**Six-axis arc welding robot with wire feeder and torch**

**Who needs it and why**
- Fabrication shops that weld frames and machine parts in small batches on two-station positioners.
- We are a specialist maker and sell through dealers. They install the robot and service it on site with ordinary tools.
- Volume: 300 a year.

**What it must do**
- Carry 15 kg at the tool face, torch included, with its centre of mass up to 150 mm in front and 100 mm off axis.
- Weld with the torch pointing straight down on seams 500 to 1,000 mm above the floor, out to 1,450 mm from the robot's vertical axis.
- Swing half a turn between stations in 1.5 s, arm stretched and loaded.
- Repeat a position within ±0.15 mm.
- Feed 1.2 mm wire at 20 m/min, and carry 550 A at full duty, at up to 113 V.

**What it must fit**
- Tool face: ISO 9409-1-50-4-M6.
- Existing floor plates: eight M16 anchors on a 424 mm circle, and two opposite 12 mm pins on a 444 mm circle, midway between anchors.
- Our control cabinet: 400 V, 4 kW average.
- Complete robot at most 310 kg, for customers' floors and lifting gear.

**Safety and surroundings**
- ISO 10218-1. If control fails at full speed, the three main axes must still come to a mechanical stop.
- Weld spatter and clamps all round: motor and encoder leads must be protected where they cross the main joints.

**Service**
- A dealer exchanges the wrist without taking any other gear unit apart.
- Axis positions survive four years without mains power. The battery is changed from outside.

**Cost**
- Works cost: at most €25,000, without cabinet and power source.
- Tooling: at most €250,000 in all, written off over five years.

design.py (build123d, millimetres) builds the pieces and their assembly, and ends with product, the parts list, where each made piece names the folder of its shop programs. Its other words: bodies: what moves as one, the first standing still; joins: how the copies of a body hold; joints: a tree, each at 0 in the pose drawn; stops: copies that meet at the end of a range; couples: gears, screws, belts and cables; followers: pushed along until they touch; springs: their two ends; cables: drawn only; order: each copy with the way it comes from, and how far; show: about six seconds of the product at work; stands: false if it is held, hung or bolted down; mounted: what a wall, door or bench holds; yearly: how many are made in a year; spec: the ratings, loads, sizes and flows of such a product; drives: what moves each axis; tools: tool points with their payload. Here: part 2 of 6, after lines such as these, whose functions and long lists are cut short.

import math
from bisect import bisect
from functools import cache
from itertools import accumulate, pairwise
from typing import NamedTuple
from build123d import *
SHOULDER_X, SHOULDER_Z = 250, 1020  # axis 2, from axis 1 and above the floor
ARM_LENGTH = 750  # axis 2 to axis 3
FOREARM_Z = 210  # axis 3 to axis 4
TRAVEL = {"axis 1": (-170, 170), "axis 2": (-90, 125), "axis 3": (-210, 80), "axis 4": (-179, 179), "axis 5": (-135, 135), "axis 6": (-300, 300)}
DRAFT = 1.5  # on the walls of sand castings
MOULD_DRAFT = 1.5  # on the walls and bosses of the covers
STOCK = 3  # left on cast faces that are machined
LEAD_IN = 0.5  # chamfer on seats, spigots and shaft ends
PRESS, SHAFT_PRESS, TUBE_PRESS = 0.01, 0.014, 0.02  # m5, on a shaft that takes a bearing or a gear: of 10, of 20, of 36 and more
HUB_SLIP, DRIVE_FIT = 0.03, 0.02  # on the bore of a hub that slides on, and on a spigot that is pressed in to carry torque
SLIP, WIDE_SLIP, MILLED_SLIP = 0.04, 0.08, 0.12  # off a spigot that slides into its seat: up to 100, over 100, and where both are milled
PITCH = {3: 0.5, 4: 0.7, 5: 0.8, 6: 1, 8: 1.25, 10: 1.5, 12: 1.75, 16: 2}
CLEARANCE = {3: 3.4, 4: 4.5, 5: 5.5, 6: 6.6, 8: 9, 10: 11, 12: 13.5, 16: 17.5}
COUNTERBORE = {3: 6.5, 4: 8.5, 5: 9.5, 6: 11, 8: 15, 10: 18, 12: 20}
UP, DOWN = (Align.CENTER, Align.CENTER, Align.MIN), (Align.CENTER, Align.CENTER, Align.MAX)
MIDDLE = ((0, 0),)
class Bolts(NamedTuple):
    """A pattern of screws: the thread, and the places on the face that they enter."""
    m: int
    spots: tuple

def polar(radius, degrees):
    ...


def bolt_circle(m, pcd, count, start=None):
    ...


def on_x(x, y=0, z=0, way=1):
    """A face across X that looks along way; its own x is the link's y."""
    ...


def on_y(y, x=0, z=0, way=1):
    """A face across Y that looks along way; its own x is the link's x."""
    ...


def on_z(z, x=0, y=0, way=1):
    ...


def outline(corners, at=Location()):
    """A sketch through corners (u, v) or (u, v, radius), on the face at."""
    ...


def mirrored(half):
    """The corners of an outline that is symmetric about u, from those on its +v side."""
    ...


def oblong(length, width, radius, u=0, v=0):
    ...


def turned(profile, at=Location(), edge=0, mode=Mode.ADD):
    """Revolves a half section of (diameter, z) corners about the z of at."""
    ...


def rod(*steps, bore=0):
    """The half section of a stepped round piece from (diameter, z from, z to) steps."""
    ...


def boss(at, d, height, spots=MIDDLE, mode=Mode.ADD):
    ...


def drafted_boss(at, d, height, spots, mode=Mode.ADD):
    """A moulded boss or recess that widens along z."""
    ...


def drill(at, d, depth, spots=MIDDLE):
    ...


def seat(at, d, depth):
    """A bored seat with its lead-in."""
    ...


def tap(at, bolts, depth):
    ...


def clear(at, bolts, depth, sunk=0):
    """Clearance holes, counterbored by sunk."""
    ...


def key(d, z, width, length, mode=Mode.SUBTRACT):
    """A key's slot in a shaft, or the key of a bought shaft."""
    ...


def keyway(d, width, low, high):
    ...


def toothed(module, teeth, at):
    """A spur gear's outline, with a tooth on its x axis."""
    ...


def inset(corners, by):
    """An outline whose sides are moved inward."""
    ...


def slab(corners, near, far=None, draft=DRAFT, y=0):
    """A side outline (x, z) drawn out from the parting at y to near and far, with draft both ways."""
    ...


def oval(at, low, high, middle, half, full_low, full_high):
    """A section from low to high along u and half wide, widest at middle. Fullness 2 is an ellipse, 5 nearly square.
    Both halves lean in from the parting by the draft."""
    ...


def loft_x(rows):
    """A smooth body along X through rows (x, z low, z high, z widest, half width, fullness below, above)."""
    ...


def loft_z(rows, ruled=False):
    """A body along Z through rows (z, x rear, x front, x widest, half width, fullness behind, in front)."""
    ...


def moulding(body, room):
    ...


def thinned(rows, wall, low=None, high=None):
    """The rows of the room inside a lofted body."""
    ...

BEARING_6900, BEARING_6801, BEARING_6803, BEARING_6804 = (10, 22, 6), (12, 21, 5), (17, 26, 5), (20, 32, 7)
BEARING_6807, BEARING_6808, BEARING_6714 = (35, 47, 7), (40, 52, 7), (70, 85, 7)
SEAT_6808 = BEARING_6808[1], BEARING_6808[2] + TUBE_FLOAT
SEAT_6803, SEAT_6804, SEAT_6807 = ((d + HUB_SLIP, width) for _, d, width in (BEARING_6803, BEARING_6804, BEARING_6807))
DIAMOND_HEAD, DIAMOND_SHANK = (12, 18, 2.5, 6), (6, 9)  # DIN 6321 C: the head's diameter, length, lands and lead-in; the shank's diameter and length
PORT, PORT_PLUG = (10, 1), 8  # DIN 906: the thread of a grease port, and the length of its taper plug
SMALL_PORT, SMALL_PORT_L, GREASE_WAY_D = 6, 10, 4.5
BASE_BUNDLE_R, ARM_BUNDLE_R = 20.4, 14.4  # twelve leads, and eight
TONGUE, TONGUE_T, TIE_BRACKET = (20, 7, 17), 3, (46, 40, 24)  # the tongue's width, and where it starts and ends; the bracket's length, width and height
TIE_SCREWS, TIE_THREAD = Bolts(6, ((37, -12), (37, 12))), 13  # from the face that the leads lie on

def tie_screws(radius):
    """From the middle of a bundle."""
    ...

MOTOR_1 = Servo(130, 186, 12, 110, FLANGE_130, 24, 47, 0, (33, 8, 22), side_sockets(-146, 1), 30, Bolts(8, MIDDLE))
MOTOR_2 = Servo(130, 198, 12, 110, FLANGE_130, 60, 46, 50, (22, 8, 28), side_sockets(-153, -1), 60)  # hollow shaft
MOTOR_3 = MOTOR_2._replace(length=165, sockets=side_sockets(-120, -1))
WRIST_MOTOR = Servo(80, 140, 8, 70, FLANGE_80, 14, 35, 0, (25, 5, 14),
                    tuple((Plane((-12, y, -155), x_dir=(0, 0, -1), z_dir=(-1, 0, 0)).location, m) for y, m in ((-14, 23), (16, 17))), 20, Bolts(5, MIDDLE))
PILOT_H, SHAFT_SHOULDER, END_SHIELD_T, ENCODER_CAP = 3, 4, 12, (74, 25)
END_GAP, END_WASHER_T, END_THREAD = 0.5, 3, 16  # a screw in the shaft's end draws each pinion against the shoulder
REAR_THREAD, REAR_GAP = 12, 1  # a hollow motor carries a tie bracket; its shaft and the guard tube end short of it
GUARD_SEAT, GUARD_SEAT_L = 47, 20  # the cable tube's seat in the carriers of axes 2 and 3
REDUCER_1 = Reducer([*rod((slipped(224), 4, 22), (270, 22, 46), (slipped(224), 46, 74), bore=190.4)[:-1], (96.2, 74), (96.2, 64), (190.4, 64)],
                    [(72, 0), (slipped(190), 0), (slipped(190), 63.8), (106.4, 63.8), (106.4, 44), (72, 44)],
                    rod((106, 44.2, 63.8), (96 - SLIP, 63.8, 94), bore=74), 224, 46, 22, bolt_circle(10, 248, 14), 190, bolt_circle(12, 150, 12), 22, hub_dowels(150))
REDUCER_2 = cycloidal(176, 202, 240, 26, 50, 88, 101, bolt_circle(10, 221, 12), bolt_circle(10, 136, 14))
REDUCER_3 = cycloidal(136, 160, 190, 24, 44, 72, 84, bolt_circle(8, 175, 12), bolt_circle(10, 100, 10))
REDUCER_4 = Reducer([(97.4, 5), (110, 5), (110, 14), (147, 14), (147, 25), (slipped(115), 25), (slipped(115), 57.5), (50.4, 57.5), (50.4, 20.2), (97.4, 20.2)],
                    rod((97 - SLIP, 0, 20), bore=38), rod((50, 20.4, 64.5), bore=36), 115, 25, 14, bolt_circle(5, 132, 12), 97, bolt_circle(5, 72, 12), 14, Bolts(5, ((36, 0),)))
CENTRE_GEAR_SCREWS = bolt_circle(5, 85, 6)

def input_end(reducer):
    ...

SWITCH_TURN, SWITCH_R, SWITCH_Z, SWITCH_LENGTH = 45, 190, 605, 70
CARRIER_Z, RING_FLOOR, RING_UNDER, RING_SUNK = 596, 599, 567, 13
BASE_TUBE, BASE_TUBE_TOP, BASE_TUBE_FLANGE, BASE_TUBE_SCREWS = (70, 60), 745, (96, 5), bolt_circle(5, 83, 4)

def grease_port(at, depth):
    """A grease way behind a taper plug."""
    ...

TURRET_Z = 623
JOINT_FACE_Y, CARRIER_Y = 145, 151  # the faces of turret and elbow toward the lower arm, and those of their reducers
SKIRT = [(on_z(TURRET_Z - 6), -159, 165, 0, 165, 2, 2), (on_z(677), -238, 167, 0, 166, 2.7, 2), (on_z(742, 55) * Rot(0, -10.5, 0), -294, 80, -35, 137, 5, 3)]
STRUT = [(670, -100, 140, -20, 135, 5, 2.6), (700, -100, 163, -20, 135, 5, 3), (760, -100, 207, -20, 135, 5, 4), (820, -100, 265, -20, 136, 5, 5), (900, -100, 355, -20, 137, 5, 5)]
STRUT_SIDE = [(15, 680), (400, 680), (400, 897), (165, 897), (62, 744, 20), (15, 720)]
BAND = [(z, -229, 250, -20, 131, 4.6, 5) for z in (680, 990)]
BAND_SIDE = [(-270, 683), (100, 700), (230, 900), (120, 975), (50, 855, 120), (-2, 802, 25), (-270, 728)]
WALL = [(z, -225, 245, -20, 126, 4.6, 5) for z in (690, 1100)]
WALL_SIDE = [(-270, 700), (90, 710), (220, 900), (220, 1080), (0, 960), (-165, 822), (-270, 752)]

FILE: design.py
BROW = [(-246, 756, 776, 762, 45, 2.5, 2.5), (-237, 748, 800, 759, 86, 4, 3), (-212, 760, 846, 773, 120, 5, 3.6), (-160, 797, 912, 812, 135, 5, 4), (-85, 856, 998, 873, 140, 5, 4.2),
        (0, 918, 1080, 936, 142, 5, 4.2), (85, 960, 1145, 980, 143, 5, 4.2), (160, 985, 1170, 1005, 141, 5, 4.2), (235, 1000, 1170, 1020, 134, 5, 4.2)]
BARREL_D, BARREL_FAR_Y = 310, -168
TYPE_PAD = [(158, 1130), (200, 1130), (200, 1183), (158, 1179)]
MOTOR_WELL, MOTOR_WELL_END = [(-215, 80, 30), (110, 80, 6)], 101  # the opening over motor 1, from above
SIDE_WINDOW = [(26, 936, 5), (11, 842, 12), (-196, 777, 4)]
GREASE_PORT, GREASE_SPOT_D = on_y(156, -9, 680), 18
DOG_LUG, DOG_LUG_HALF, DOG_PAD, DOG_Z = [(165, 696), (242, 696), (242, 812), (165, 760)], 44, oblong(76, 112, 11, 216), 700
TURRET_ROOM = [(732, -216, 172, -20, 116, 4.6, 3.6), (820, -216, 250, -20, 116, 4.6, 5), (890, -216, 325, -20, 116, 4.6, 5), (1100, -216, 326, -20, 116, 4.6, 5)]
TURRET_ROOM_SIDE = [(-270, 720), (400, 720), (400, 900), (85, 1090), (0, 1020), (-85, 940), (-160, 862), (-270, 752)]
SKIRT_ROOM = [(655, -190, 100, -20, 116, 2.6, 2), (684, *TURRET_ROOM[0][1:]), (740, -212, 170, -20, 114, 4.6, 3.6)]
SKIRT_POCKET = [(-230, 68), (-120, 68, 8), (-84, 108, 6), (-84, 130), (-230, 130)]  # beside motor 1, from above
TURRET_WALL, DECK_Z, LOBE_Z = 10, 722, 678
SEAL_BOSS_T, BARREL_FLANGE_T = 15, 14  # no more than half as thick again as the walls that feed them
MOTOR_1_Z, MOTOR_1_X, MOTOR_PAD, MOTOR_1_SEAT = 735, -140, oblong(135, 135, 25), 6
BASE_SEAL = BASE_TUBE[0], 90, 10
MOTOR_2_Y, BULKHEAD_T, BARREL_MOUTH_D, MOTOR_FACE_D = 43, 15, 250, 172
BASE_RECESS_D, SHOULDER_RECESS_D, ELBOW_RECESS_D = 274, 244, 194  # round the flanges of the reducers
SHOULDER_FACE_D = 322
SHOULDER_COVER_SCREWS = bolt_circle(5, 274, 6)
SHOULDER_CLAMPS, CLAMP_HOLE = bolt_circle(6, 226, 6), (17, 7)  # they hold the casting while its seats are cut; the counterbore ends in the drill's point
DOG_SCREWS, CAM_Z, SWITCH_CAM = Bolts(12, tuple((x, y) for x in (197, 224) for y in (-30, 30))), 648, (16, 30, 12, 18, 24, 11)  # the cam is an ISO 7379 screw
CAM_SPOT_D, SEALING_RING = 24, (12, 8.2, 1)  # DIN 7603, under the grease plug
# Each grease room has an inlet and an outlet, opposite each other. Reducers 1 to 3 and the gears of the wrist run in semi-fluid grease, NLGI 00; 4 to 6 are sealed for life.
# Axis 1 is drained and filled from the base ring, up through its reducer, until the grease leaves by the outlet, which lies above the teeth of the spur stage.
GREASE_OUTLET, GREASE_OUTLET_L = on_y(-140, -9, 716.5, -1), 33
OUTLET_MOUTH = 14, 10  # a counterbore through the sloping skin; it ends in the drill's point
SHOULDER_PORTS = Bolts(PORT[0], (polar(93, -50), polar(93, 130)))  # in the bulkhead, behind the motor's cover
TIE_PAD, TIE_PAD_Z = oblong(24, 46, 8, BASE_BUNDLE_R + TIE_SCREWS.spots[0][0]), 748


def about_shoulder(y, way=1):
    return on_y(y, SHOULDER_X, SHOULDER_Z, way)


# A steel key, let into the back of the lower arm, runs in a rebate round the reducer's recess. A thimble of mild steel on each of its ends meets the rebate's end.
# The drive's peak shortens a thimble by less than 1 mm. In an overrun at full speed it folds, with no wall to hold it, and is then changed:
# that of axis 2 takes 900 J in 20 mm, at 52 kN at most, and that of axis 3 takes 325 J in 12 mm, at 30 kN
class Stop(NamedTuple):
    """The key's middle travels from low to high degrees above the housing's x.
    land: a place between the rebate's ends; at the axis' angle master a setting pin passes through the arm into it."""
    radius: float
    low: float
    high: float
    key: tuple  # its length along the arc, its width and height, and the distance of its screws
    thimble: tuple  # its diameter and wall, the length that folds, its head's diameter, and its height on the key
    rebate: tuple  # the diameters of the recess and of the rebate, and the y of its floor
    land: float
    master: float

    @property
    def reach(self):
        """Of a thimble, from the key."""
        return self.thimble[2] + THIMBLE_HEAD_T

    @property
    def spread(self):
        """From the key's middle to a thimble's, in degrees."""
        return self.degrees((self.key[0] + self.reach) / 2)

    def degrees(self, length):
        return math.degrees(length / self.radius)


STOP_POCKET_DEPTH, STOP_MARGIN, SETTING_PIN = 12, 2, 6  # the margin: a thimble's gap at the end of the range
THIMBLE_SEAT, THIMBLE_HEAD_T, KEY_CORNER, REBATE_CORNER = 3, 3, 4.5, 3.5
SHOULDER_STOP = Stop(133.5, 90 - TRAVEL["axis 2"][1], 90 - TRAVEL["axis 2"][0], (72, 22, 36, 52), (16, 2, 40, 20, 26), (SHOULDER_RECESS_D, 294, 117), 255, 0)


def sector(inner, outer, first, last, past, corner):
    """A length of a ring with round corners. Its ends are parallel to the radii at the angles first and last, and lie past beyond them."""
    with BuildSketch() as sketch:
        with BuildLine():
            beyond = lambda r: math.degrees(math.asin(past / r))
            a, b = (ThreePointArc(polar(r, first - beyond(r)), polar(r, (first + last) / 2), polar(r, last + beyond(r))) for r in (inner, outer))
            Line(a @ 0, b @ 0)
            Line(a @ 1, b @ 1)
        make_face()
        fillet(sketch.vertices(), corner)
    face = sketch.face()
    return face if face.normal_at().Z > 0 else -face


def stop_slot(joint, stop):
    """The rebate's floor; joint gives the place on the axis at a y. Its ends stand square to the thimbles that meet them."""
    (recess, d, floor), past = stop.rebate, stop.spread + stop.degrees(STOP_MARGIN)
    return joint(floor) * sector(recess / 2 - 3 * REBATE_CORNER, d / 2, -stop.high - past, past - stop.low, stop.reach / 2, REBATE_CORNER)


def key_outline(stop, play=0):
    half = (stop.key[1] - play) / 2
    return sector(stop.radius - half, stop.radius + half, -stop.spread, stop.spread, -(stop.reach + play) / 2, KEY_CORNER)


def key_screws(stop):
    return Bolts(8, tuple(polar(stop.radius, side * stop.degrees(stop.key[3] / 2)) for side in (-1, 1)))


def thimble_seats(stop):
    """The floors of the two seats in a key's ends."""
    return [Rot(0, 0, side * stop.spread) * on_y(-side * (stop.reach / 2 + THIMBLE_SEAT), stop.radius, stop.thimble[4], side) for side in (-1, 1)]


def stop_key(stop):
    """About its joint's axis."""
    high = stop.key[2]
    with BuildPart() as piece:
        extrude(key_outline(stop, MILLED_SLIP), amount=high)
        clear(on_z(high), key_screws(stop), high)
        for floor in thimble_seats(stop):
            boss(floor, stop.thimble[0], THIMBLE_SEAT, mode=Mode.SUBTRACT)
    return piece.part


@cache
def stop_buffer(stop):
    """A thimble; its open end is set in the key with retaining compound."""
    d, wall, length, head, _ = stop.thimble
    neck = THIMBLE_SEAT + length
    with BuildPart() as buffer:
        turned(rod((d - SLIP, 0, neck), (head, neck, neck + THIMBLE_HEAD_T)), edge=0.3)
        drill(on_z(0, way=-1), d - 2 * wall, neck)
    return buffer.part


def setting_hole(face, stop):
    """In the joint face of turret or elbow housing."""
    drill(face, SETTING_PIN, 12, [polar(stop.radius, -stop.land)])


def make_shoulder_stop():
    return stop_key(SHOULDER_STOP)


def make_shoulder_buffer():
    return stop_buffer(SHOULDER_STOP)


def reducer_seat(reducer, recess, face_d, depth):
    """The half section of what is bored for a reducer, from y of the joint face down to depth."""
    flange, mouth = CARRIER_Y - reducer.seat, JOINT_FACE_Y + 2 * STOCK
    return [(0, mouth), (face_d + 30, mouth), (face_d + 30, JOINT_FACE_Y), (recess, JOINT_FACE_Y), (recess, flange),
            (reducer.d + 2 * LEAD_IN, flange), (reducer.d, flange - LEAD_IN), (reducer.d, depth), (0, depth)]


def motor_seat(face, motor):
    """The face, pilot bore and screws of a motor on its bulkhead."""
    boss(face, MOTOR_FACE_D, STOCK + 1, mode=Mode.SUBTRACT)
    drill(face, motor.pilot, BULKHEAD_T)
    tap(face, motor.bolts, BULKHEAD_T)


def clamp_holes(face, bolts):
    d, depth = CLAMP_HOLE
    for spot in bolts.spots:
        turned([(0, 45), (d, 45), (d, -depth), (0, -depth - 0.3 * d)], face * Pos(spot), mode=Mode.SUBTRACT)
    clear(face, bolts, 65)


def joint_core(reducer, recess, motor_y, mouth, far):
    """The half section of the core through a reducer's seat and the opening behind its motor, with both prints."""
    flange, bore, pilot, near = CARRIER_Y - reducer.seat + STOCK, reducer.d - 2 * STOCK, MOTOR_2.pilot - 2 * STOCK, JOINT_FACE_Y + STOCK
    recess -= 2 * STOCK
    return [(0, far - 45), (mouth - 6, far - 45), (mouth, far), (mouth, far + 30), (pilot, far + 30), (pilot, motor_y + BULKHEAD_T), (bore, motor_y + BULKHEAD_T),
            (bore, flange), (recess, flange), (recess, near), (recess - 6, near + 40), (0, near + 40)]


@cache
def turret_body():
    near, far = JOINT_FACE_Y + STOCK, BARREL_FAR_Y
    with BuildPart() as body:
        add(Solid.make_loft([oval(*row) for row in SKIRT], ruled=True) & slab([(-300, TURRET_Z - 5.5), (300, TURRET_Z - 5.5), (300, 800), (-300, 800)], 180))
        for rows, side in ((STRUT, STRUT_SIDE), (BAND, BAND_SIDE), (WALL, WALL_SIDE)):
            add(loft_z(rows) & slab(side, 150))
        add(loft_x(BROW) & slab([(-245, 700), (300, 700), (300, 1200), (-245, 1200)], 160, draft=3))
        turned([(0, far), (BARREL_D, far), (BARREL_D + 7, 0), (BARREL_D, near), (0, near)], about_shoulder(0))
        add([slab(TYPE_PAD, 0, 125), slab(DOG_LUG, DOG_LUG_HALF)])
    return body.part


@cache
def turret_openings():
    """The well over motor 1 and the two side windows, drawn on past the skin as the core's prints."""
    with BuildPart() as openings:
        extrude(outline(mirrored(MOTOR_WELL), on_z(790)), amount=410)
        add(slab([(-260, 780), (MOTOR_WELL_END, 780), (MOTOR_WELL_END, 1190), (40, 1170), (-260, 830)], 90), mode=Mode.INTERSECT)
        add(slab(SIDE_WINDOW, 175, draft=1.1))
    return openings.part


@cache
def turret_room():
    bore, recess, flange = REDUCER_1.d - 2 * STOCK, BASE_RECESS_D - 2 * STOCK, CARRIER_Z + REDUCER_1.seat - STOCK
    with BuildPart() as room:
        add(loft_z(TURRET_ROOM) & slab(TURRET_ROOM_SIDE, 150, draft=0))
        add(loft_x(thinned(BROW[2:], TURRET_WALL)))
        add([loft_z(SKIRT_ROOM, ruled=True) & Solid.extrude(outline([(x, side * y, *r) for x, y, *r in SKIRT_POCKET], on_z(650)), (0, 0, 100)) for side in (1, -1)])
        boss(about_shoulder(BARREL_FAR_Y + BARREL_FLANGE_T), BARREL_D - 18, 253)
        turned(rod((240, MOTOR_2_Y - STOCK, 88), (BARREL_D + 2, 88, 150)), about_shoulder(0), mode=Mode.SUBTRACT)
        extrude(outline(inset(MOTOR_PAD, 1), on_z(MOTOR_1_Z + STOCK, MOTOR_1_X)), amount=-10, mode=Mode.SUBTRACT)
        boss(on_z(DECK_Z), BASE_SEAL[1] + 18, SEAL_BOSS_T, mode=Mode.SUBTRACT)
        extrude(outline(TIE_PAD, on_z(DECK_Z)), amount=TIE_PAD_Z - DECK_Z, mode=Mode.SUBTRACT)
        turned(joint_core(REDUCER_2, SHOULDER_RECESS_D, MOTOR_2_Y, BARREL_MOUTH_D, BARREL_FAR_Y), about_shoulder(0))
        turned([(0, 560), (recess, 585), (recess, flange), (bore, flange), (bore, DECK_Z), (BASE_TUBE[0] + 6, DECK_Z), (BASE_TUBE[0] + 6, 750), (0, 750)])
        boss(on_z(LOBE_Z, MOTOR_1_X), MOTOR_1.pilot - 2 * STOCK, 60)
        add(turret_openings())
    return room.part


def make_turret():
    flange, motor_face = CARRIER_Z + REDUCER_1.seat, about_shoulder(MOTOR_2_Y, -1)
    with BuildPart() as turret:
        add(turret_body())
        add(turret_room(), mode=Mode.SUBTRACT)
        # axis 1
        turned([(0, 610), (380, 610), (380, TURRET_Z), (BASE_RECESS_D, TURRET_Z), (BASE_RECESS_D, flange), (REDUCER_1.d + 2 * LEAD_IN, flange), (REDUCER_1.d, flange + LEAD_IN), (REDUCER_1.d, DECK_Z),
                (BASE_SEAL[1] + 2 * LEAD_IN, DECK_Z), (BASE_SEAL[1], DECK_Z + LEAD_IN), (BASE_SEAL[1], DECK_Z + BASE_SEAL[2]), (0, DECK_Z + BASE_SEAL[2])], mode=Mode.SUBTRACT)
        tap(on_z(flange, way=-1), REDUCER_1.case_bolts, 26)
        extrude(outline(MOTOR_PAD, on_z(MOTOR_1_Z, MOTOR_1_X)), amount=STOCK + 1, mode=Mode.SUBTRACT)
        seat(on_z(MOTOR_1_Z, MOTOR_1_X), MOTOR_1.pilot, MOTOR_1_SEAT)
        tap(on_z(MOTOR_1_Z, MOTOR_1_X), MOTOR_1.bolts, 17)
        extrude(outline(DOG_PAD, on_z(DOG_Z)), amount=-8, mode=Mode.SUBTRACT)
        tap(on_z(DOG_Z, way=-1), DOG_SCREWS, 30)
        tap(on_z(TIE_PAD_Z), tie_screws(BASE_BUNDLE_R), TIE_THREAD)
        drill(on_z(CAM_Z, -SWITCH_R), CAM_SPOT_D, CAM_Z - TURRET_Z)
        tap(on_z(CAM_Z, -SWITCH_R, way=-1), Bolts(12, MIDDLE), 24)
        turned(rod((GREASE_WAY_D, -50, -16), (8, -16, 0), (GREASE_SPOT_D, 0, 20)), GREASE_PORT, mode=Mode.SUBTRACT)
        grease_port(GREASE_OUTLET, GREASE_OUTLET_L)
        turned([(0, OUTLET_MOUTH[1]), OUTLET_MOUTH, (OUTLET_MOUTH[0], 0.3 * (OUTLET_MOUTH[0] - PORT[0])), (0, -0.3 * PORT[0])], GREASE_OUTLET, mode=Mode.SUBTRACT)
        # axis 2
        turned(reducer_seat(REDUCER_2, SHOULDER_RECESS_D, SHOULDER_FACE_D, MOTOR_2_Y + BULKHEAD_T), about_shoulder(0), mode=Mode.SUBTRACT)
        tap(about_shoulder(CARRIER_Y - REDUCER_2.seat), REDUCER_2.case_bolts, 26)
        clamp_holes(about_shoulder(CARRIER_Y - REDUCER_2.seat), SHOULDER_CLAMPS)
        extrude(stop_slot(about_shoulder, SHOULDER_STOP), amount=JOINT_FACE_Y - SHOULDER_STOP.rebate[2], mode=Mode.SUBTRACT)
        setting_hole(about_shoulder(JOINT_FACE_Y), SHOULDER_STOP)
        tap(about_shoulder(MOTOR_2_Y - STOCK, -1), SHOULDER_PORTS, BULKHEAD_T + STOCK)
        motor_seat(motor_face, MOTOR_2)
        tap(about_shoulder(BARREL_FAR_Y, -1), SHOULDER_COVER_SCREWS, BARREL_FLANGE_T)
    return turret.part


class Gear(NamedTuple):
    """A spur gear along z: its teeth, its blank as (diameter, from, to) steps, its bore and its key."""
    module: float
    teeth: int
    low: float
    high: float
    hub: tuple
    bore: float
    key: int

    @property
    def tip(self):
        return self.module * (self.teeth + 2)

    @property
    def steps(self):
        return sorted([(self.tip, self.low, self.high), *self.hub], key=lambda step: step[1])

    @property
    def end(self):
        return self.steps[-1][2]


@cache
def make_gear(gear):
    with BuildPart() as wheel:
        extrude(toothed(gear.module, gear.teeth, on_z(gear.low)), amount=gear.high - gear.low)
        if gear.hub:
            turned(rod(*gear.hub))
        low, high = gear.steps[0][1], gear.end
        turned([(0, low), (gear.bore + 0.6, low), (gear.bore, low + 0.3), (gear.bore, high - 0.3), (gear.bore + 0.6, high), (0, high)], mode=Mode.SUBTRACT)
        if gear.key:
            keyway(gear.bore, gear.key, low, high)
    return wheel.part


# the spur stage of axis 1
CENTRE_GEAR = Gear(2, 107, -2, 18, (), REDUCER_1.input[0][0], 0)
BASE_PINION = Gear(2, 33, 23, MOTOR_1.reach + END_GAP, ((40, SHAFT_SHOULDER, 23),), MOTOR_1.shaft + HUB_SLIP, MOTOR_1.key[1])
CENTRE_GEAR_SEAT, CENTRE_GEAR_RIM, CENTRE_GEAR_WEB = 96, 192, 7


def make_centre_gear():
    with BuildPart() as gear:
        add(make_gear(CENTRE_GEAR))
        seat(on_z(CENTRE_GEAR.low, way=-1), CENTRE_GEAR_SEAT, -CENTRE_GEAR.low)
        seat(on_z(CENTRE_GEAR.high), CENTRE_GEAR_RIM, CENTRE_GEAR.high - CENTRE_GEAR_WEB)
        clear(on_z(CENTRE_GEAR_WEB), CENTRE_GEAR_SCREWS, CENTRE_GEAR_WEB)
    return gear.part


DOG_X, DOG_END, DOG_T, DOG_HEAD = (183, 238), 604, 26, (84, 20)
DOG_SLOPE = (183, 650), (220, DOG_END)  # the blade narrows to its end


def dog_waste(y):
    """What the slope takes off the blade, drawn on past it."""
    a, b = map(Vector, DOG_SLOPE)
    a, b = a + (a - b) * 0.4, b + (b - a) * 0.4
    return outline([(a.X, a.Y), (b.X, b.Y), (a.X - 20, b.Y), (a.X - 20, a.Y)], on_y(y, way=-1))


def make_stop_dog():
    wide, t = DOG_HEAD
    front = mirrored([(DOG_Z, wide / 2, 1), (DOG_Z - t, wide / 2, 2), (DOG_Z - t, DOG_T / 2, 10.5), (DOG_END, DOG_T / 2, 2)])
    with BuildPart() as dog:
        extrude(outline(front, on_x(DOG_X[0]) * Rot(0, 0, 90)), amount=DOG_X[1] - DOG_X[0])
        extrude(dog_waste(0), amount=DOG_T, both=True, mode=Mode.SUBTRACT)
        clear(on_z(DOG_Z), DOG_SCREWS, t)
        boss(on_z(DOG_Z - t, way=-1), COUNTERBORE[DOG_SCREWS.m], 2, DOG_SCREWS.spots, Mode.SUBTRACT)
    return dog.part


COVER_WALL, COVER_FLANGE_T, COVER_FILLET = 3, 4, 1.5  # the fillet: half the wall, in the inside corners of motor covers and hood


def motor_cover(flange, mouth, height, radius, bolts):
    """A dome behind a hollow motor, in which the harness turns."""
    with BuildPart() as cover:
        turned([(mouth, 0), (flange, 0), (flange, COVER_FLANGE_T, 2), (mouth + 2 * COVER_WALL, COVER_FLANGE_T, COVER_FILLET), (mouth, height, radius), (0, height), (0, height - COVER_WALL),
                (mouth - 2 * COVER_WALL, height - COVER_WALL, radius - COVER_WALL)])
        clear(on_z(COVER_FLANGE_T), bolts, COVER_FLANGE_T)
    return cover.part


def make_shoulder_motor_cover():
    return motor_cover(296, BARREL_MOUTH_D, 58, 30, SHOULDER_COVER_SCREWS)


GUARD_TUBE = 48, 42  # the eight leads fill 25% of it, and a plug passes beside the other seven

def guard_tube(length):
    """Turns with the carrier, and keeps the harness off the motor's hollow shaft"""
    with BuildPart() as tube:
        turned(rod((GUARD_SEAT - SLIP, 0, GUARD_SEAT_L), (GUARD_TUBE[0], GUARD_SEAT_L, length - REAR_GAP), bore=GUARD_TUBE[1]), edge=0.9)
    return tube.part


def make_shoulder_tube():
    return guard_tube(CARRIER_Y - MOTOR_2_Y + MOTOR_2.length)


# ================================================================ lower arm
ARM_BACK_Y, ARM_FLOOR_Y, HUB_Y, HUB_SUNK, HUB_SPOT_D = 147, 156, 174, 10, 20
# y, lower end, half width at the shoulder, at the waist, at the elbow, upper end
ARM_ROWS = [(ARM_BACK_Y, -153, 149, 118, 115, 867), (176, -118, 141, 113, 108, 855), (201, -72, 125, 102, 96, 830), (223, 2, 101, 85, 79, 775), (240, 135, 72, 60, 60, 660)]
ARM_ROOM = [(ARM_FLOOR_Y, -130, 138, 108, 104, 854), (173, -108, 133, 105, 100, 846), (195, -66, 120, 96, 90, 825), (214, 0, 99, 83, 77, 776), (227, 90, 78, 65, 63, 700)]
ARM_CROWN_Y, ARM_RIM_Y, PANEL_Y, PANEL_T = ARM_ROWS[-1][0], 159, 227, 3
SHOULDER_CAP, ELBOW_CAP = [(138, 88, 4), (-180, 122)], [(662, 69, 4), (890, 87)]  # each cap's straight edge, then its flank past the rim
SHOULDER_PANEL, ELBOW_PANEL = [(139, 83), (296, 54, 14)], [(661, 63), (552, 46, 20)]
NAME_RECESS, NAME_RECESS_X = (158, 96), 410
PANEL_SCREWS, CLAMP_X = Bolts(4, ((159, -69), (652, -53))), (194, 609)  # on a face that looks along +y
CAP_TAB_Y, CAP_TAB_SCREWS = (208, 218), Bolts(5, ((126, 0), (677, 0)))
CAP_POSTS = (178, Bolts(5, ((-44, -89), (-44, 89)))), (191, Bolts(5, ((798, -58), (798, 58))))
CAP_WALL, CAP_GAP, CAP_GRIP, CAP_RECESS_D, POST_SPOT_D = 3.5, 0.8, 4, 13.5, 20
ARM_HUBS = (0, REDUCER_2), (ARM_LENGTH, REDUCER_3)
# Under each cap the floor is as thick as the hub from wall to wall, and runs out along the arm: the x of its foot and its flat, at both ends.
# The peak of axis 1 bends the shoulder with 1980 N m: 35 MPa in this floor and 65 at the corners of the cap's opening, and the elbow gives 0.8 mm a kN
HUB_FLOORS, HUB_RIM, HUB_FLARE = ((-84, -48, 156, 256), (560, 636, 780, 812)), 5, 6
HUB_BORE, CLAMP_WINDOW, HARNESS_Y = 70, (36, 52, 6), 190
ELBOW_STOP = Stop(104, TRAVEL["axis 3"][0] - 90, TRAVEL["axis 3"][1] - 90, (38, 17, 30, 17), (13, 1.5, 26, 16, 22), (ELBOW_RECESS_D, 228, 123), 25, -90)
STOP_FLOOR_Y, SETTING_HOLE_L = ARM_BACK_Y + STOP_POCKET_DEPTH, 16
ARM_STOPS = (on_y(STOP_FLOOR_Y, way=-1), SHOULDER_STOP), (on_y(STOP_FLOOR_Y, ARM_LENGTH, way=-1) * Rot(0, 0, 180), ELBOW_STOP)  # the floors of the keys' pockets
SETTING_HOLES = [floor * Rot(0, 0, stop.land - angle) * Pos(stop.radius, 0, STOP_POCKET_DEPTH)
                 for (floor, stop), angle in zip(ARM_STOPS, (90 - SHOULDER_STOP.master, ELBOW_STOP.master - 90))]  # under the caps


def arm_skin(rows, start=8):
    """The arm's smooth body, through outlines that shrink toward its crown. They start at the waist, or with start 15 at the elbow's tip."""
    def egg(y, low, shoulder, waist, elbow, high):
        a, b = low + shoulder, high - elbow
        side = [(a - c, s) for c, s in (polar(shoulder, t) for t in range(0, 91, 18))]
        side += [(a + (b - a) * t, w) for t, w in ((0.14, shoulder - 0.22 * (shoulder - waist)), (0.36, shoulder - 0.68 * (shoulder - waist)), (0.62, waist), (0.87, (waist + 3 * elbow) / 4))]
        side += [(b + c, s) for c, s in (polar(elbow, t) for t in range(90, -1, -18))]
        steps = [1, 1, 1, 1, 1, 2.3, 3.7, 4.5, 4.2, 2.5, 1, 1, 1, 1, 1]
        points, steps = [*side, *((x, -z) for x, z in side[-2:0:-1])], steps + steps[::-1]
        return Wire([Edge.make_spline([Vector(x, y, z) for x, z in points[start:] + points[:start]], periodic=True, parameters=[0, *accumulate(steps[start:] + steps[:start])])])
    return Solid.make_loft([egg(*row) for row in rows])


def cap_zone(cap, gap=0, y=ARM_RIM_Y):
    """The opening that a cap closes, from y up past the crown."""
    draft = 1.1
    return slab(inset(mirrored(cap), gap + (y - ARM_RIM_Y) * math.tan(math.radians(draft))), ARM_CROWN_Y + 15 - y, 0, draft, y)


def panel_outline(panel, gap=0, past=0):
    (root, wide), tip = panel
    return inset(mirrored([(root - math.copysign(past + gap, tip[0] - root), wide), tip]), gap)


@cache
def arm_body():
    with BuildPart() as body:
        add(arm_skin(ARM_ROWS))
        for (root, wide), (tip, narrow, radius) in (SHOULDER_PANEL, ELBOW_PANEL):
            way = math.copysign(1, tip - root)
            floor = mirrored([(root - 5 * way, wide + 1), (tip, narrow, radius)])
            mouth = mirrored([(root - 6 * way, wide + 7), (tip + 24 * way, narrow + 9, radius - 4)])
            loft([outline(floor, on_y(PANEL_Y, way=-1)), outline(mouth, on_y(ARM_CROWN_Y + 1, way=-1))], ruled=True, mode=Mode.SUBTRACT)
        extrude(outline(oblong(*NAME_RECESS, 14), on_y(ARM_CROWN_Y + 1, NAME_RECESS_X)), amount=-6, taper=25, mode=Mode.SUBTRACT)
    return body.part


def arm_prints():
    """Where the core passes the hubs and the floors of the panels."""
    hubs = [on_y(ARM_BACK_Y - 30, x) * Solid.make_cone(HUB_BORE / 2 - 1, HUB_BORE / 2, 30) for x, _ in ARM_HUBS]
    return hubs + [slab(oblong(*CLAMP_WINDOW, x), 36, 0, y=PANEL_Y - 12) for x in CLAMP_X]


@cache
def arm_room():
    with BuildPart() as room:
        add(arm_skin(ARM_ROOM, 15))
        extrude([outline(panel_outline(panel, -12, 22), on_y(PANEL_Y - 8)) for panel in (SHOULDER_PANEL, ELBOW_PANEL)], amount=30, mode=Mode.SUBTRACT)
        add([cap_zone(SHOULDER_CAP), cap_zone(ELBOW_CAP)])
        for x, reducer in ARM_HUBS:
            top = reducer.output_d + 2 * HUB_RIM
            turned([(0, ARM_BACK_Y), (top + 4 * (HUB_Y - ARM_BACK_Y), ARM_BACK_Y), (top, HUB_Y), (0, HUB_Y)], on_y(0, x), mode=Mode.SUBTRACT)
        for ends in HUB_FLOORS:
            extrude(outline(list(zip(ends, (ARM_FLOOR_Y - 1, HUB_Y, HUB_Y, ARM_FLOOR_Y - 1)))), amount=ARM_ROWS[0][2], both=True, mode=Mode.SUBTRACT)
        for y, posts in CAP_POSTS:
            boss(on_y(ARM_BACK_Y), 16, y + 2 - ARM_BACK_Y, posts.spots, Mode.SUBTRACT)
        tabs = [outline(oblong(46, 26, 12, x + math.copysign(10, ARM_LENGTH / 2 - x)), on_y(CAP_TAB_Y[0])) for x, _ in CAP_TAB_SCREWS.spots]
        extrude(tabs, amount=CAP_TAB_Y[1] + 2 - CAP_TAB_Y[0], mode=Mode.SUBTRACT)
        for x, _ in ARM_HUBS:  # flared, where the harness turns into the arm
            turned([(0, ARM_BACK_Y), (HUB_BORE, ARM_BACK_Y), (HUB_BORE, HUB_Y - HUB_FLARE), (HUB_BORE + 2 * HUB_FLARE, HUB_Y), (0, HUB_Y)], on_y(0, x))
        add(arm_prints())
    return room.part


def make_lower_arm():
    with BuildPart() as arm:
        add(arm_body())
        add(arm_room(), mode=Mode.SUBTRACT)
        for x, reducer in ARM_HUBS:
            seat(on_y(ARM_BACK_Y, x, way=-1), reducer.output_d, CARRIER_Y - ARM_BACK_Y)
            clear(on_y(HUB_Y, x), reducer.output_bolts, HUB_Y - ARM_BACK_Y)
            drill(on_y(HUB_Y, x), HUB_SPOT_D, HUB_SUNK, reducer.output_bolts.spots)
            drill(on_y(HUB_Y, x), DIAMOND_SHANK[0], HUB_Y - ARM_BACK_Y, reducer.dowels.spots)
        for y, posts in (*CAP_POSTS, (CAP_TAB_Y[1], CAP_TAB_SCREWS)):
            boss(on_y(y), POST_SPOT_D, STOCK, posts.spots, Mode.SUBTRACT)
            tap(on_y(y), posts, 14)
        for (floor, stop), hole in zip(ARM_STOPS, SETTING_HOLES):
            extrude(floor * key_outline(stop), amount=STOP_POCKET_DEPTH, mode=Mode.SUBTRACT)
            tap(floor, key_screws(stop), HUB_Y - STOP_FLOOR_Y)
            drill(hole, SETTING_PIN, SETTING_HOLE_L)
        tap(on_y(PANEL_Y), PANEL_SCREWS, 10)
    return arm.part


def cap_screws(end):
    """The faces in the arm that a cap stands on, each with its screws."""
    return CAP_POSTS[end], (CAP_TAB_Y[1], Bolts(CAP_TAB_SCREWS.m, CAP_TAB_SCREWS.spots[end:end + 1]))


@cache
def cap_shape(end):
    """A cap's outside and its room. It follows the arm's crown, flush at the rim and sunk to the panel at its straight edge."""
    cap, tip = ((SHOULDER_CAP, ARM_ROWS[0][1]), (ELBOW_CAP, ARM_ROWS[0][5]))[end]
    way = math.copysign(1, cap[0][0] - tip)
    sunk = arm_skin(ARM_ROWS).rotate(Axis((tip, ARM_RIM_Y, 0), (0, 0, 1)), -math.degrees(math.atan(9 / (cap[0][0] - tip))))
    with BuildPart() as body:
        add(sunk & cap_zone(cap, CAP_GAP, ARM_RIM_Y + CAP_GAP))
        for y, bolts in cap_screws(end):
            drafted_boss(on_y(y + CAP_GRIP), CAP_RECESS_D, 30, bolts.spots, Mode.SUBTRACT)
    with BuildPart() as room:
        add(Pos(1.5 * way, -CAP_WALL, 0) * sunk)
        for y, bolts in cap_screws(end):
            drafted_boss(on_y(y), CAP_RECESS_D + 4.5, 30, bolts.spots, Mode.SUBTRACT)
            boss(on_y(y), CLEARANCE[bolts.m], CAP_GRIP, bolts.spots)
    return body.part, room.part


def make_shoulder_cap():
    return moulding(*cap_shape(0))


def make_elbow_cap():
    return moulding(*cap_shape(1))


def arm_panel(panel, end):
    with BuildPart() as sheet:
        extrude(outline(panel_outline(panel, 1)), amount=PANEL_T)
        clear(on_z(PANEL_T), Bolts(PANEL_SCREWS.m, PANEL_SCREWS.spots[end:end + 1]), PANEL_T)
        clear(on_z(PANEL_T, CLAMP_X[end]), Bolts(CLAMP_SCREW, MIDDLE), PANEL_T)
    return sheet.part


def make_shoulder_panel():
    return arm_panel(SHOULDER_PANEL, 0)


def make_elbow_panel():
    return arm_panel(ELBOW_PANEL, 1)


CLAMP_SCREW, CLAMP_L, TIE_SLOT = 10, 25, (5.5, 10)


def tie_slot(z):
    return outline(oblong(*TIE_SLOT, 2.2, ARM_BUNDLE_R + TONGUE_T + TIE_SLOT[0] / 2), on_z(z))


@cache
def make_harness_clamp():
    """Hangs under a panel, on the +x side of the harness, which runs along y. A tie through its slot straps the leads to it."""
    top, half = PANEL_Y - HARNESS_Y, TONGUE[0] / 2
    with BuildPart() as clamp:
        extrude(outline(oblong(top - ARM_BUNDLE_R, CLAMP_L, 2, (top + ARM_BUNDLE_R) / 2)), amount=half, both=True)
        extrude(tie_slot(0), amount=half, both=True, mode=Mode.SUBTRACT)
        tap(on_x(top), Bolts(CLAMP_SCREW, MIDDLE), top - ARM_BUNDLE_R - TONGUE_T - 2)
    return clamp.part


def make_elbow_stop():
    return stop_key(ELBOW_STOP)


def make_elbow_buffer():
    return stop_buffer(ELBOW_STOP)


# ================================================================ elbow housing
SADDLE = [(x, -900, 341, 191, 135, 5, 2.25) for x in (-190, 132)]
SADDLE_SIDE = [(126, -124, 122), (126, 121, 330), (-2, 356), (-184, 356), (-117, 201, 420), (-114, 80, 50), (-145, 28, 70), (-117, -124, 116)]
NECK_D, NECK_X = (246, 222), 230  # at the saddle, at the front
CHIN = [(60, -2, 200, 78, 90, 2, 5), (130, 0, 200, 78, 88, 2, 5), (180, 4, 200, 78, 85, 2, 5), (206, 18, 200, 80, 79, 2, 5), (222, 56, 200, 95, 66, 2, 5)]
ELBOW_BOSS_D, SADDLE_EDGE_R = 238, 4
FEEDER_Z, FEEDER_RIBS, FEEDER_RIB_Y = 346, (-42, -142), 62
FEEDER_SCREWS = Bolts(8, tuple((x, side * FEEDER_RIB_Y) for x in FEEDER_RIBS for side in (-1, 1)))
ELBOW_WALL, ELBOW_FAR_Y, ELBOW_MOUTH_D, ELBOW_FACE_D, MOTOR_3_Y = 8, -138, 210, 258, 60
ELBOW_COVER_SCREWS, ELBOW_CLAMPS = bolt_circle(5, 227, 4), bolt_circle(6, 186, 6, 0)  # no clamp hole cuts into the land between the rebate's ends
CHIN_ROOM = [(60, 6, 192, 78, 82, 2, 5), (130, 8, 192, 78, 80, 2, 5), (178, 12, 192, 78, 77, 2, 5), (200, 24, 192, 80, 72, 2, 5), (213, 58, 192, 95, 61, 2, 5)]
ELBOW_BOSS_Y, ELBOW_WEB = 96, [(-160, -90), (-75, -90), (-75, 90), (-160, 90)]  # a web joins the boss of reducer 3 to the rear wall
ELBOW_PORTS = Bolts(PORT[0], ((0, -73), (0, 73)))  # in the bulkhead, behind the motor's cover
REDUCER_4_X, NECK_WEB_X, NECK_MOUTH_D, NECK_RING_SCREWS = 225, 176, 153, bolt_circle(4, 190, 4)
WRIST_PIN, NECK_PIN_X = 4, 226  # the setting pin of axes 4 and 5; at the zero of axis 4 it passes through the neck into the forearm
NECK_PIN = on_y(-NECK_D[0] / 2, NECK_PIN_X, FOREARM_Z, -1)
GEARBOX_X, GEARBOX_D = (-100, -40), 210
TUBE_SEAL, SEAL_GAP, TUBE_SEAL_BOSS = (42, 50, 7), 0.5, (70, 20)  # on the drive tube; the gap between a seal and its bearing; the boss on the gearbox's wall
TUBE_SEAL_X = GEARBOX_X[1] + SEAT_6808[1] + SEAL_GAP
MOTOR_PLATE_D, MOTOR_PLATE_T, MOTOR_PLATE_SEAT = 238, 14, 5
MOTOR_PLATE_SCREWS = Bolts(6, tuple(polar(112, a) for a in (10, 50, 130, 170, 250, 290)))
CABLE_WINDOW_D, CABLE_WINDOW, CABLE_WINDOW_X = 40, (-55, 48), (-150, -105)


def about_neck(x, way=1):
    return on_x(x, z=FOREARM_Z, way=way)


def flipped(bolts):
    """The same screws, seen from the other side of a face across X."""
    return Bolts(bolts.m, tuple((u, -v) for u, v in bolts.spots))


def saddle():
    """Rounded all along the rim of each flank."""
    with BuildPart() as body:
        add(loft_x(SADDLE) & slab(SADDLE_SIDE, 160, 0))
        upper, lower = (face.edges() for face in body.faces() if face.normal_at().Y > 0.3)
        fillet([edge for edge in (*upper, *lower) if edge.center().Y > 1 and (edge in upper) != (edge in lower)], SADDLE_EDGE_R)
        mirror(about=Plane.XZ)
    return body.part


@cache
def elbow_body():
    near, far = JOINT_FACE_Y + STOCK, ELBOW_FAR_Y
    with BuildPart() as body:
        turned([(0, 100), (ELBOW_BOSS_D + 42, 100), (ELBOW_BOSS_D + 40, 131), (ELBOW_BOSS_D - 4, 140), (0, 140)], on_y(0))
        add(slab(inset(SADDLE_SIDE, 0.5), 160), mode=Mode.INTERSECT)
        add(saddle())
        turned([(0, far), (ELBOW_BOSS_D, far), (ELBOW_BOSS_D + 7, 0), (ELBOW_BOSS_D, near), (0, near)], on_y(0))
        turned([(0, -20), (NECK_D[0], -20), (NECK_D[0] - 2, 90), (NECK_D[1], NECK_X + 2), (0, NECK_X + 13)], about_neck(0))
        add(loft_x(CHIN))
        add([slab([(x - 13, 290), (x + 13, 290), (x + 13, FEEDER_Z + 4), (x - 13, FEEDER_Z + 4)], FEEDER_RIB_Y + 12) for x in FEEDER_RIBS])
    return body.part


@cache
def elbow_room():
    seat_x, bore = REDUCER_4_X - REDUCER_4.seat + STOCK, REDUCER_4.d - 2 * STOCK
    rear, front = GEARBOX_X
    with BuildPart() as room:
        add(loft_x(thinned(SADDLE, ELBOW_WALL)) & slab(inset(SADDLE_SIDE, ELBOW_WALL + 1), 160))
        add(loft_x(CHIN_ROOM) - on_x(170, z=FOREARM_Z) * Solid.make_cylinder(NECK_MOUTH_D / 2 + 12, 60))
        turned([(0, -25), (NECK_D[0] - 16, -25), (NECK_D[0] - 18, 90), (NECK_D[1] - 14, NECK_X - 10), (NECK_MOUTH_D + 16, NECK_X - 10), (NECK_MOUTH_D + 16, 188), (146, 188), (146, NECK_WEB_X), (bore, NECK_WEB_X),
                (bore, seat_x), (NECK_MOUTH_D - 2 * STOCK, seat_x), (NECK_MOUTH_D - 2 * STOCK, NECK_X + 35), (0, NECK_X + 60)], about_neck(0))
        turned(rod((196, MOTOR_3_Y - STOCK, ELBOW_BOSS_Y), (252, ELBOW_BOSS_Y, 150)), on_y(0), mode=Mode.SUBTRACT)
        extrude(outline(ELBOW_WEB, on_y(ELBOW_BOSS_Y)), amount=JOINT_FACE_Y - ELBOW_BOSS_Y, mode=Mode.SUBTRACT)
        turned(rod((272, -200, rear + 12), (GEARBOX_D + 16, rear + 12, front + 12), (TUBE_SEAL_BOSS[0], front + 12, front + TUBE_SEAL_BOSS[1])), about_neck(0), mode=Mode.SUBTRACT)
        turned(joint_core(REDUCER_3, ELBOW_RECESS_D, MOTOR_3_Y, ELBOW_MOUTH_D, ELBOW_FAR_Y), on_y(0))
        turned([(0, -245), (MOTOR_PLATE_D + 6, -205), (MOTOR_PLATE_D + 6, rear - MOTOR_PLATE_SEAT), (MOTOR_PLATE_D - 6, rear - MOTOR_PLATE_SEAT), (MOTOR_PLATE_D - 6, rear - STOCK),
                (GEARBOX_D, rear - STOCK), (GEARBOX_D, front), (46, front), (46, front + 30), (0, front + 30)], about_neck(0))
    return room.part


def make_elbow_housing():
    motor_face, seat_x = on_y(MOTOR_3_Y, way=-1), REDUCER_4_X - REDUCER_4.seat
    rear, front = GEARBOX_X
    with BuildPart() as elbow:
        add(elbow_body())
        add(elbow_room(), mode=Mode.SUBTRACT)
        # axis 3
        turned(reducer_seat(REDUCER_3, ELBOW_RECESS_D, ELBOW_FACE_D, MOTOR_3_Y + BULKHEAD_T), on_y(0), mode=Mode.SUBTRACT)
        tap(on_y(CARRIER_Y - REDUCER_3.seat), REDUCER_3.case_bolts, 20)
        clamp_holes(on_y(CARRIER_Y - REDUCER_3.seat), ELBOW_CLAMPS)
        extrude(stop_slot(on_y, ELBOW_STOP), amount=JOINT_FACE_Y - ELBOW_STOP.rebate[2], mode=Mode.SUBTRACT)
        setting_hole(on_y(JOINT_FACE_Y), ELBOW_STOP)
        tap(motor_face, ELBOW_PORTS, BULKHEAD_T)
        motor_seat(motor_face, MOTOR_3)
        tap(on_y(ELBOW_FAR_Y, way=-1), ELBOW_COVER_SCREWS, 11)
        # axis 4
        turned([(0, NECK_X + 20), (NECK_D[0], NECK_X + 20), (NECK_D[0], NECK_X), (NECK_MOUTH_D, NECK_X), (NECK_MOUTH_D, seat_x), (REDUCER_4.d + 2 * LEAD_IN, seat_x),
                (REDUCER_4.d, seat_x - LEAD_IN), (REDUCER_4.d, NECK_WEB_X - 1), (0, NECK_WEB_X - 1)], about_neck(0), mode=Mode.SUBTRACT)
        tap(about_neck(seat_x), REDUCER_4.case_bolts, 13)
        tap(about_neck(NECK_X), NECK_RING_SCREWS, 10)
        drill(NECK_PIN, WRIST_PIN, (NECK_D[0] - NECK_MOUTH_D) / 2 + 1)
        seat(about_neck(rear - MOTOR_PLATE_SEAT, -1), MOTOR_PLATE_D, MOTOR_PLATE_SEAT)
        tap(about_neck(rear, -1), flipped(MOTOR_PLATE_SCREWS), 15)
        seat(about_neck(front, -1), *SEAT_6808)
        seat(about_neck(TUBE_SEAL_X - SEAL_GAP, -1), TUBE_SEAL[1], TUBE_SEAL[2] + SEAL_GAP)
        boss(on_x(CABLE_WINDOW_X[0], *CABLE_WINDOW), CABLE_WINDOW_D, CABLE_WINDOW_X[1] - CABLE_WINDOW_X[0], mode=Mode.SUBTRACT)
        with Locations((0, 0, FEEDER_Z)):
            Box(400, 200, 10, align=UP, mode=Mode.SUBTRACT)
        tap(on_z(FEEDER_Z), FEEDER_SCREWS, 18)
    return elbow.part


def make_elbow_motor_cover():
    return motor_cover(ELBOW_BOSS_D, ELBOW_MOUTH_D - COVER_FILLET, 34, 20, ELBOW_COVER_SCREWS)


def make_elbow_tube():
    return guard_tube(CARRIER_Y - MOTOR_3_Y + MOTOR_3.length)


NECK_RING_T = 3


def make_neck_ring():
    """Closes the gap round the forearm against spatter."""
    with BuildPart() as ring:
        boss(on_z(0), NECK_D[1] - 2, NECK_RING_T)
        boss(on_z(0), NECK_MOUTH_D, NECK_RING_T, mode=Mode.SUBTRACT)
        clear(on_z(NECK_RING_T), NECK_RING_SCREWS, NECK_RING_T)
    return ring.part


# ---------------------------------------------------------------- the three wrist drives behind the elbow
# Wheels are measured along the forearm from axis 3, pinions from their motor's flange.
# Wheel 4 is keyed to the drive tube and set with retaining compound. Wheel 5 runs on a bearing of its own in wheel 4, and wheel 6 on one in the motor plate.
# The long shafts are located in the wrist alone. Their keyed ends slide in these wheels, with 1.5 to spare for 0.6 of tolerances and 0.1 of warming,
# and draw out with the wrist.
# The gearbox and the two gear rooms of the wrist are filled to three quarters, and every shaft leaves them through a lip seal on a ground track.
# A vent would leak in some attitude; the seals hold the 0.25 bar that 40 K give.
MOTOR_PLATE_X, END_FLOAT = GEARBOX_X[0] - MOTOR_PLATE_T, 1.5
WHEEL_4 = Gear(1.5, 50, -64, -52, ((56, -52, -40.5), (43.2, -40.5, -40)), 40 + HUB_SLIP, 4)
WHEEL_5 = Gear(1.5, 42, -80, -68, ((38, -68, WHEEL_4.low), (BEARING_6807[0] + TUBE_PRESS, WHEEL_4.low, WHEEL_4.low + BEARING_6807[2])), 20 + HUB_SLIP, 4)
WHEEL_6 = Gear(1.5, 36, -96, -84, ((BEARING_6803[0] + PRESS, GEARBOX_X[0] - BEARING_6803[2], GEARBOX_X[0]), (19.5, GEARBOX_X[0], -96)), 10 + HUB_SLIP, 3)
PINION_TEETH, PINION_HUB = 42, 26


def pinion_for(wheel):
    low, high, end = wheel.low - MOTOR_PLATE_X, wheel.high - MOTOR_PLATE_X, WRIST_MOTOR.reach + END_GAP
    hub = (PINION_HUB, SHAFT_SHOULDER, low), *[(PINION_HUB, high, end)] * (high < end)
    return Gear(wheel.module, PINION_TEETH, low, high, hub, WRIST_MOTOR.shaft + HUB_SLIP, WRIST_MOTOR.key[1])


WHEELS = WHEEL_4, WHEEL_5, WHEEL_6
PINION_4, PINION_5, PINION_6 = map(pinion_for, WHEELS)
WRIST_MOTOR_SPOTS = tuple(polar(wheel.module * (wheel.teeth + PINION_TEETH) / 2, a) for wheel, a in zip(WHEELS, (210, 330, 90)))
WRIST_MOTOR_SCREWS = Bolts(6, tuple((a + u, b + v) for a, b in WRIST_MOTOR_SPOTS for u, v in WRIST_MOTOR.bolts.spots))
HOOD_POSTS, HOOD_POST_D, HOOD_POST_X, HOOD_POST_STUD = Bolts(6, (polar(72, 30), polar(72, 150), polar(72, 270))), 12, -280, 12
GEARBOX_PORTS = Bolts(PORT[0], (polar(97, 30), polar(97, 270)))  # filler and drain
DRIVE_TUBE_X, DRIVE_TUBE = (WHEEL_5.end + SEAL_GAP, REDUCER_4_X - 50), (40, 27)
OUTER_SEAL, OUTER_SEAL_X = (24, 32, 7), -52.5  # in the drive tube, on the outer shaft
DRIVE_TUBE_KEYS = (-46.5, DRIVE_TUBE[0]), (DRIVE_TUBE_X[1] - 7, REDUCER_4.input[0][0])


def make_motor_plate():
    """Its motor face is z = 0."""
    top = on_z(MOTOR_PLATE_T)
    with BuildPart() as plate:
        turned(rod((MOTOR_PLATE_D - MILLED_SLIP, 0, MOTOR_PLATE_T)), edge=LEAD_IN)
        for u, v in WRIST_MOTOR_SPOTS:
            seat(on_z(0, u, v, -1), WRIST_MOTOR.pilot, MOTOR_PLATE_T)
        seat(top, *SEAT_6803)
        drill(top, 22, BEARING_6803[2] + 1)
        clear(top, MOTOR_PLATE_SCREWS, MOTOR_PLATE_T)
        tap(top, Bolts(6, WRIST_MOTOR_SCREWS.spots + HOOD_POSTS.spots), MOTOR_PLATE_T)
        tap(top, GEARBOX_PORTS, MOTOR_PLATE_T)
    return plate.part


def make_wheel_4():
    with BuildPart() as wheel:
        add(make_gear(WHEEL_4))
        seat(on_z(WHEEL_4.low, way=-1), *SEAT_6807)
    return wheel.part


def make_drive_tube():
    """Takes wheel 4 to the input of reducer 4, round the two wrist shafts."""
    (d, bore), (rear, front), shoulder = DRIVE_TUBE, DRIVE_TUBE_X, REDUCER_4_X - input_end(REDUCER_4)
    bearing, track = GEARBOX_X[1] + BEARING_6808[2], GEARBOX_X[1] + TUBE_SEAL_BOSS[1]
    with BuildPart() as tube:
        turned(rod((d + TUBE_PRESS, rear, bearing), (TUBE_SEAL[0], bearing, track), (d + 3, track, shoulder), (DRIVE_TUBE_KEYS[1][1] + TUBE_PRESS, shoulder, front), bore=bore), edge=0.3)
        seat(on_z(rear, way=-1), OUTER_SEAL[1], OUTER_SEAL_X + OUTER_SEAL[2] - rear)
        for x, at_d in DRIVE_TUBE_KEYS:
            key(at_d, x, 4, 10)
    return tube.part


POST_THREAD, STUD_RELIEF = 15, 2


@cache
def stud_post(length):
    m = HOOD_POSTS.m
    with BuildPart() as post:
        turned(rod((HOOD_POST_D, -length, 0), (m - 1.4 * PITCH[m], 0, STUD_RELIEF), (m, STUD_RELIEF, HOOD_POST_STUD)), edge=LEAD_IN)
        tap(on_z(-length, way=-1), Bolts(m, MIDDLE), POST_THREAD)
    return post.part


def make_hood_post():
    return stud_post(MOTOR_PLATE_X - HOOD_POST_X)


BASE_POST_L = 290


def make_base_post():
    """Two of them hang the lowest tie bracket under the base ring."""
    return stud_post(BASE_POST_L)


HOOD = [(-100, -4, 333, 184, 131, 5, 2.3), (-170, 3, 331, 184, 121, 5, 2.4), (-235, 11, 324, 184, 106, 5, 2.7), (-277, 19, 318, 184, 97, 5, 3), (-288, 25, 311, 184, 90, 5, 3), (-292, 35, 300, 184, 80, 5, 3)]
# The swelling on each side: (z, y), and its tip, edge and root. A bevelled recess in it, (x, z) at its floor and at its rim, is open to the rear.
HOOD_CHEEKS, HOOD_CHEEK_X = [(30, 62, 10), (46, 111, 12), (238, 111, 30), (272, 100, 20), (303, 62, 10)], (-290, -284, -125)
HOOD_RECESS = (104, [(-310, 267), (-227, 224, 8), (-197, 91, 8), (-310, 52)]), (124, [(-310, 292), (-203, 237, 20), (-167, 84, 20), (-310, 36)])
HOOD_PAD, HOOD_PAD_H = oblong(156, 60, 14, 0, 74), 8  # low on the rear wall
HOOD_PAD_FLANK = (-4, -2.5), (3, 1), (HOOD_PAD_H, HOOD_PAD_H)  # (inset, height): its foot flares into the wall
HOOD_WALL, HOOD_GRIP = 3, 4


def creases(part):
    """The edges at which two faces meet at an angle."""
    sides = {}
    for face in part.faces():
        for edge in face.edges():
            sides.setdefault(edge, []).append(face.normal_at(edge @ 0.5))
    return [edge for edge, normals in sides.items() if normals[0].get_angle(normals[-1]) > 20]


def hood_skin(wall):
    """The hood's outside, rounded in its hollows, or with wall the room in it, rounded on its ridges."""
    rows, (tip, edge, root) = [(x + (wall if x < -270 else wall / 3), *row) for x, *row in thinned(HOOD, wall)], HOOD_CHEEK_X
    levels = (tip + wall, 5), (edge + wall / 2, 0), (root, (edge - root) * math.tan(math.radians(MOULD_DRAFT)))
    with BuildPart() as recesses:
        loft([outline(inset(corners, -wall / 3), Pos(tip, y - wall) * Rot(0, 0, MOULD_DRAFT) * on_y(0, -tip, way=-1)) for y, corners in HOOD_RECESS], ruled=True)
        fillet(recesses.faces().sort_by(Axis.Y)[0].edges().sort_by(Axis.X)[1:], COVER_FILLET + wall)
        mirror(about=Plane.XZ)
    with BuildPart() as cheeks:
        loft([outline(inset(mirrored(HOOD_CHEEKS), wall + by), on_x(x) * Rot(0, 0, 90)) for x, by in levels], ruled=True)
        if wall:
            add(recesses.part, mode=Mode.SUBTRACT)
            fillet([crease for crease in creases(cheeks.part) if crease.center().X < root - 1], COVER_FILLET)
    with BuildPart() as pad:
        loft([outline(inset(HOOD_PAD, by + wall * 0.6), on_x(HOOD[-1][0] + wall - out)) for by, out in HOOD_PAD_FLANK], ruled=True)
        fillet(pad.edges().filter_by(Plane.YZ).group_by(Axis.X, tol_digits=3)[1], 2 * HOOD_WALL)
        if wall:
            fillet(pad.faces().sort_by(Axis.X)[0].edges(), COVER_FILLET)
    with BuildPart() as skin:
        add(loft_x(rows))
        if wall:
            add(recesses.part, mode=Mode.SUBTRACT)
            add(cheeks.part)
        else:
            add(cheeks.part)
            fillet([crease for crease in creases(skin.part) if edge + 1 < crease.center().X < root and crease.center().Z < HOOD_CHEEKS[1][0]], COVER_FILLET)
            add(recesses.part, mode=Mode.SUBTRACT)
        add(pad.part)
    return skin.part


@cache
def hood_shape():
    """The hood's outside, and the room for the motors and the saddle."""
    foot, spots = about_neck(HOOD_POST_X, -1), flipped(HOOD_POSTS).spots
    with BuildPart() as body:
        add(hood_skin(0))
        drafted_boss(foot * Pos(0, 0, HOOD_GRIP), 12.5, 20, spots, Mode.SUBTRACT)
    with BuildPart() as room:
        add(hood_skin(HOOD_WALL))
        drafted_boss(foot, 17.5, 20, spots, Mode.SUBTRACT)
        fillet(room.edges(Select.LAST).filter_by(GeomType.CIRCLE).group_by(Axis.X)[0], COVER_FILLET)
        boss(foot, CLEARANCE[HOOD_POSTS.m], HOOD_GRIP + 1, spots)
        add(slab(inset(SADDLE_SIDE, -0.8), 160))
    return body.part, room.part


def make_motor_hood():
    return moulding(*hood_shape())


# ================================================================ forearm tube
TUBE_X, TUBE_D = (222, 542), (154, 134)  # at the root, at the wrist
FLARE = [(478, 52, 52, 20), (498, 66, 64, 14), (TUBE_X[1] + 2, 70, 70, 13)]  # x, half width, half height, bevel
TUBE_PAD = [(242, 56), (350, 50, 300), (466, 24, 16)], [(246, 44), (340, 38, 300), (426, 22, 10)]  # foot and face of the pad on each side
TUBE_WALL, TUBE_ROOT_X, TUBE_ROOT_BORE, TUBE_SPOT_D, TUBE_MOUTH_D, TUBE_FLANGE_T = 5.5, 238, 56, 90, 92, 18
WRIST_SCREWS = Bolts(6, tuple((u, v) for u in (-20, 0, 20) for v in (-61, 61)))
WRIST_DOWEL = Bolts(6, ((-53, 0),))
TUBE_COLLAR, TUBE_COLLAR_X = NECK_MOUTH_D - 3, 235  # cut true with the seat, where the root turns in the neck's bored mouth
FOREARM_PIN, PIN_DEPTH = on_y(-TUBE_COLLAR / 2, NECK_PIN_X, way=-1), 8


def flare_section(x, half_y, half_z, bevel):
    """A square with bevelled corners, whose top and bottom rise to the parting."""
    crown = half_z + (half_y - bevel) * math.tan(math.radians(DRAFT))
    return outline(mirrored([(-half_y, half_z - bevel), (bevel - half_y, half_z), (0, crown), (half_y - bevel, half_z), (half_y, half_z - bevel)]), on_x(x))


@cache
def tube_body():
    (root, end), (big, small) = TUBE_X, TUBE_D
    with BuildPart() as body:
        loft([flare_section(*row) for row in (*FLARE, (end + 6, *FLARE[-1][1:]))], ruled=True)
        turned([(0, root - 6), (big, root - 6), (big, root + 20), (small, end), (0, end)], on_x(0))
        add(slab([(root - 4, -99), (end + 4, -99), (end + 4, 99), (root - 4, 99)], 90), mode=Mode.INTERSECT)
        crest = on_x(root) * Solid.make_cone(big / 2 + 0.5, big / 2 - 1, end - root)
        add([Solid.make_loft([outline(mirrored(corners), on_y(side * y)).outer_wire() for corners, y in zip(TUBE_PAD, (44, 80))], ruled=True) & crest for side in (1, -1)])
    return body.part

@cache
def tube_room():
    (root, end), (big, small) = TUBE_X, TUBE_D
    mouth = TUBE_MOUTH_D - 2 * STOCK
    with BuildPart() as room:
        turned([(0, root - 55), (TUBE_ROOT_BORE, root - 40), (TUBE_ROOT_BORE, TUBE_ROOT_X + 2), (TUBE_SPOT_D - 3, TUBE_ROOT_X + 2), (TUBE_SPOT_D - 3, TUBE_ROOT_X - 1), (big - 2 * TUBE_WALL, TUBE_ROOT_X - 1, 6),
                (small - 2 * TUBE_WALL + 3, end - TUBE_FLANGE_T - 32), (mouth + 12, end - TUBE_FLANGE_T), (mouth, end - TUBE_FLANGE_T), (mouth, end + 40), (0, end + 60)], on_x(0))
    return room.part
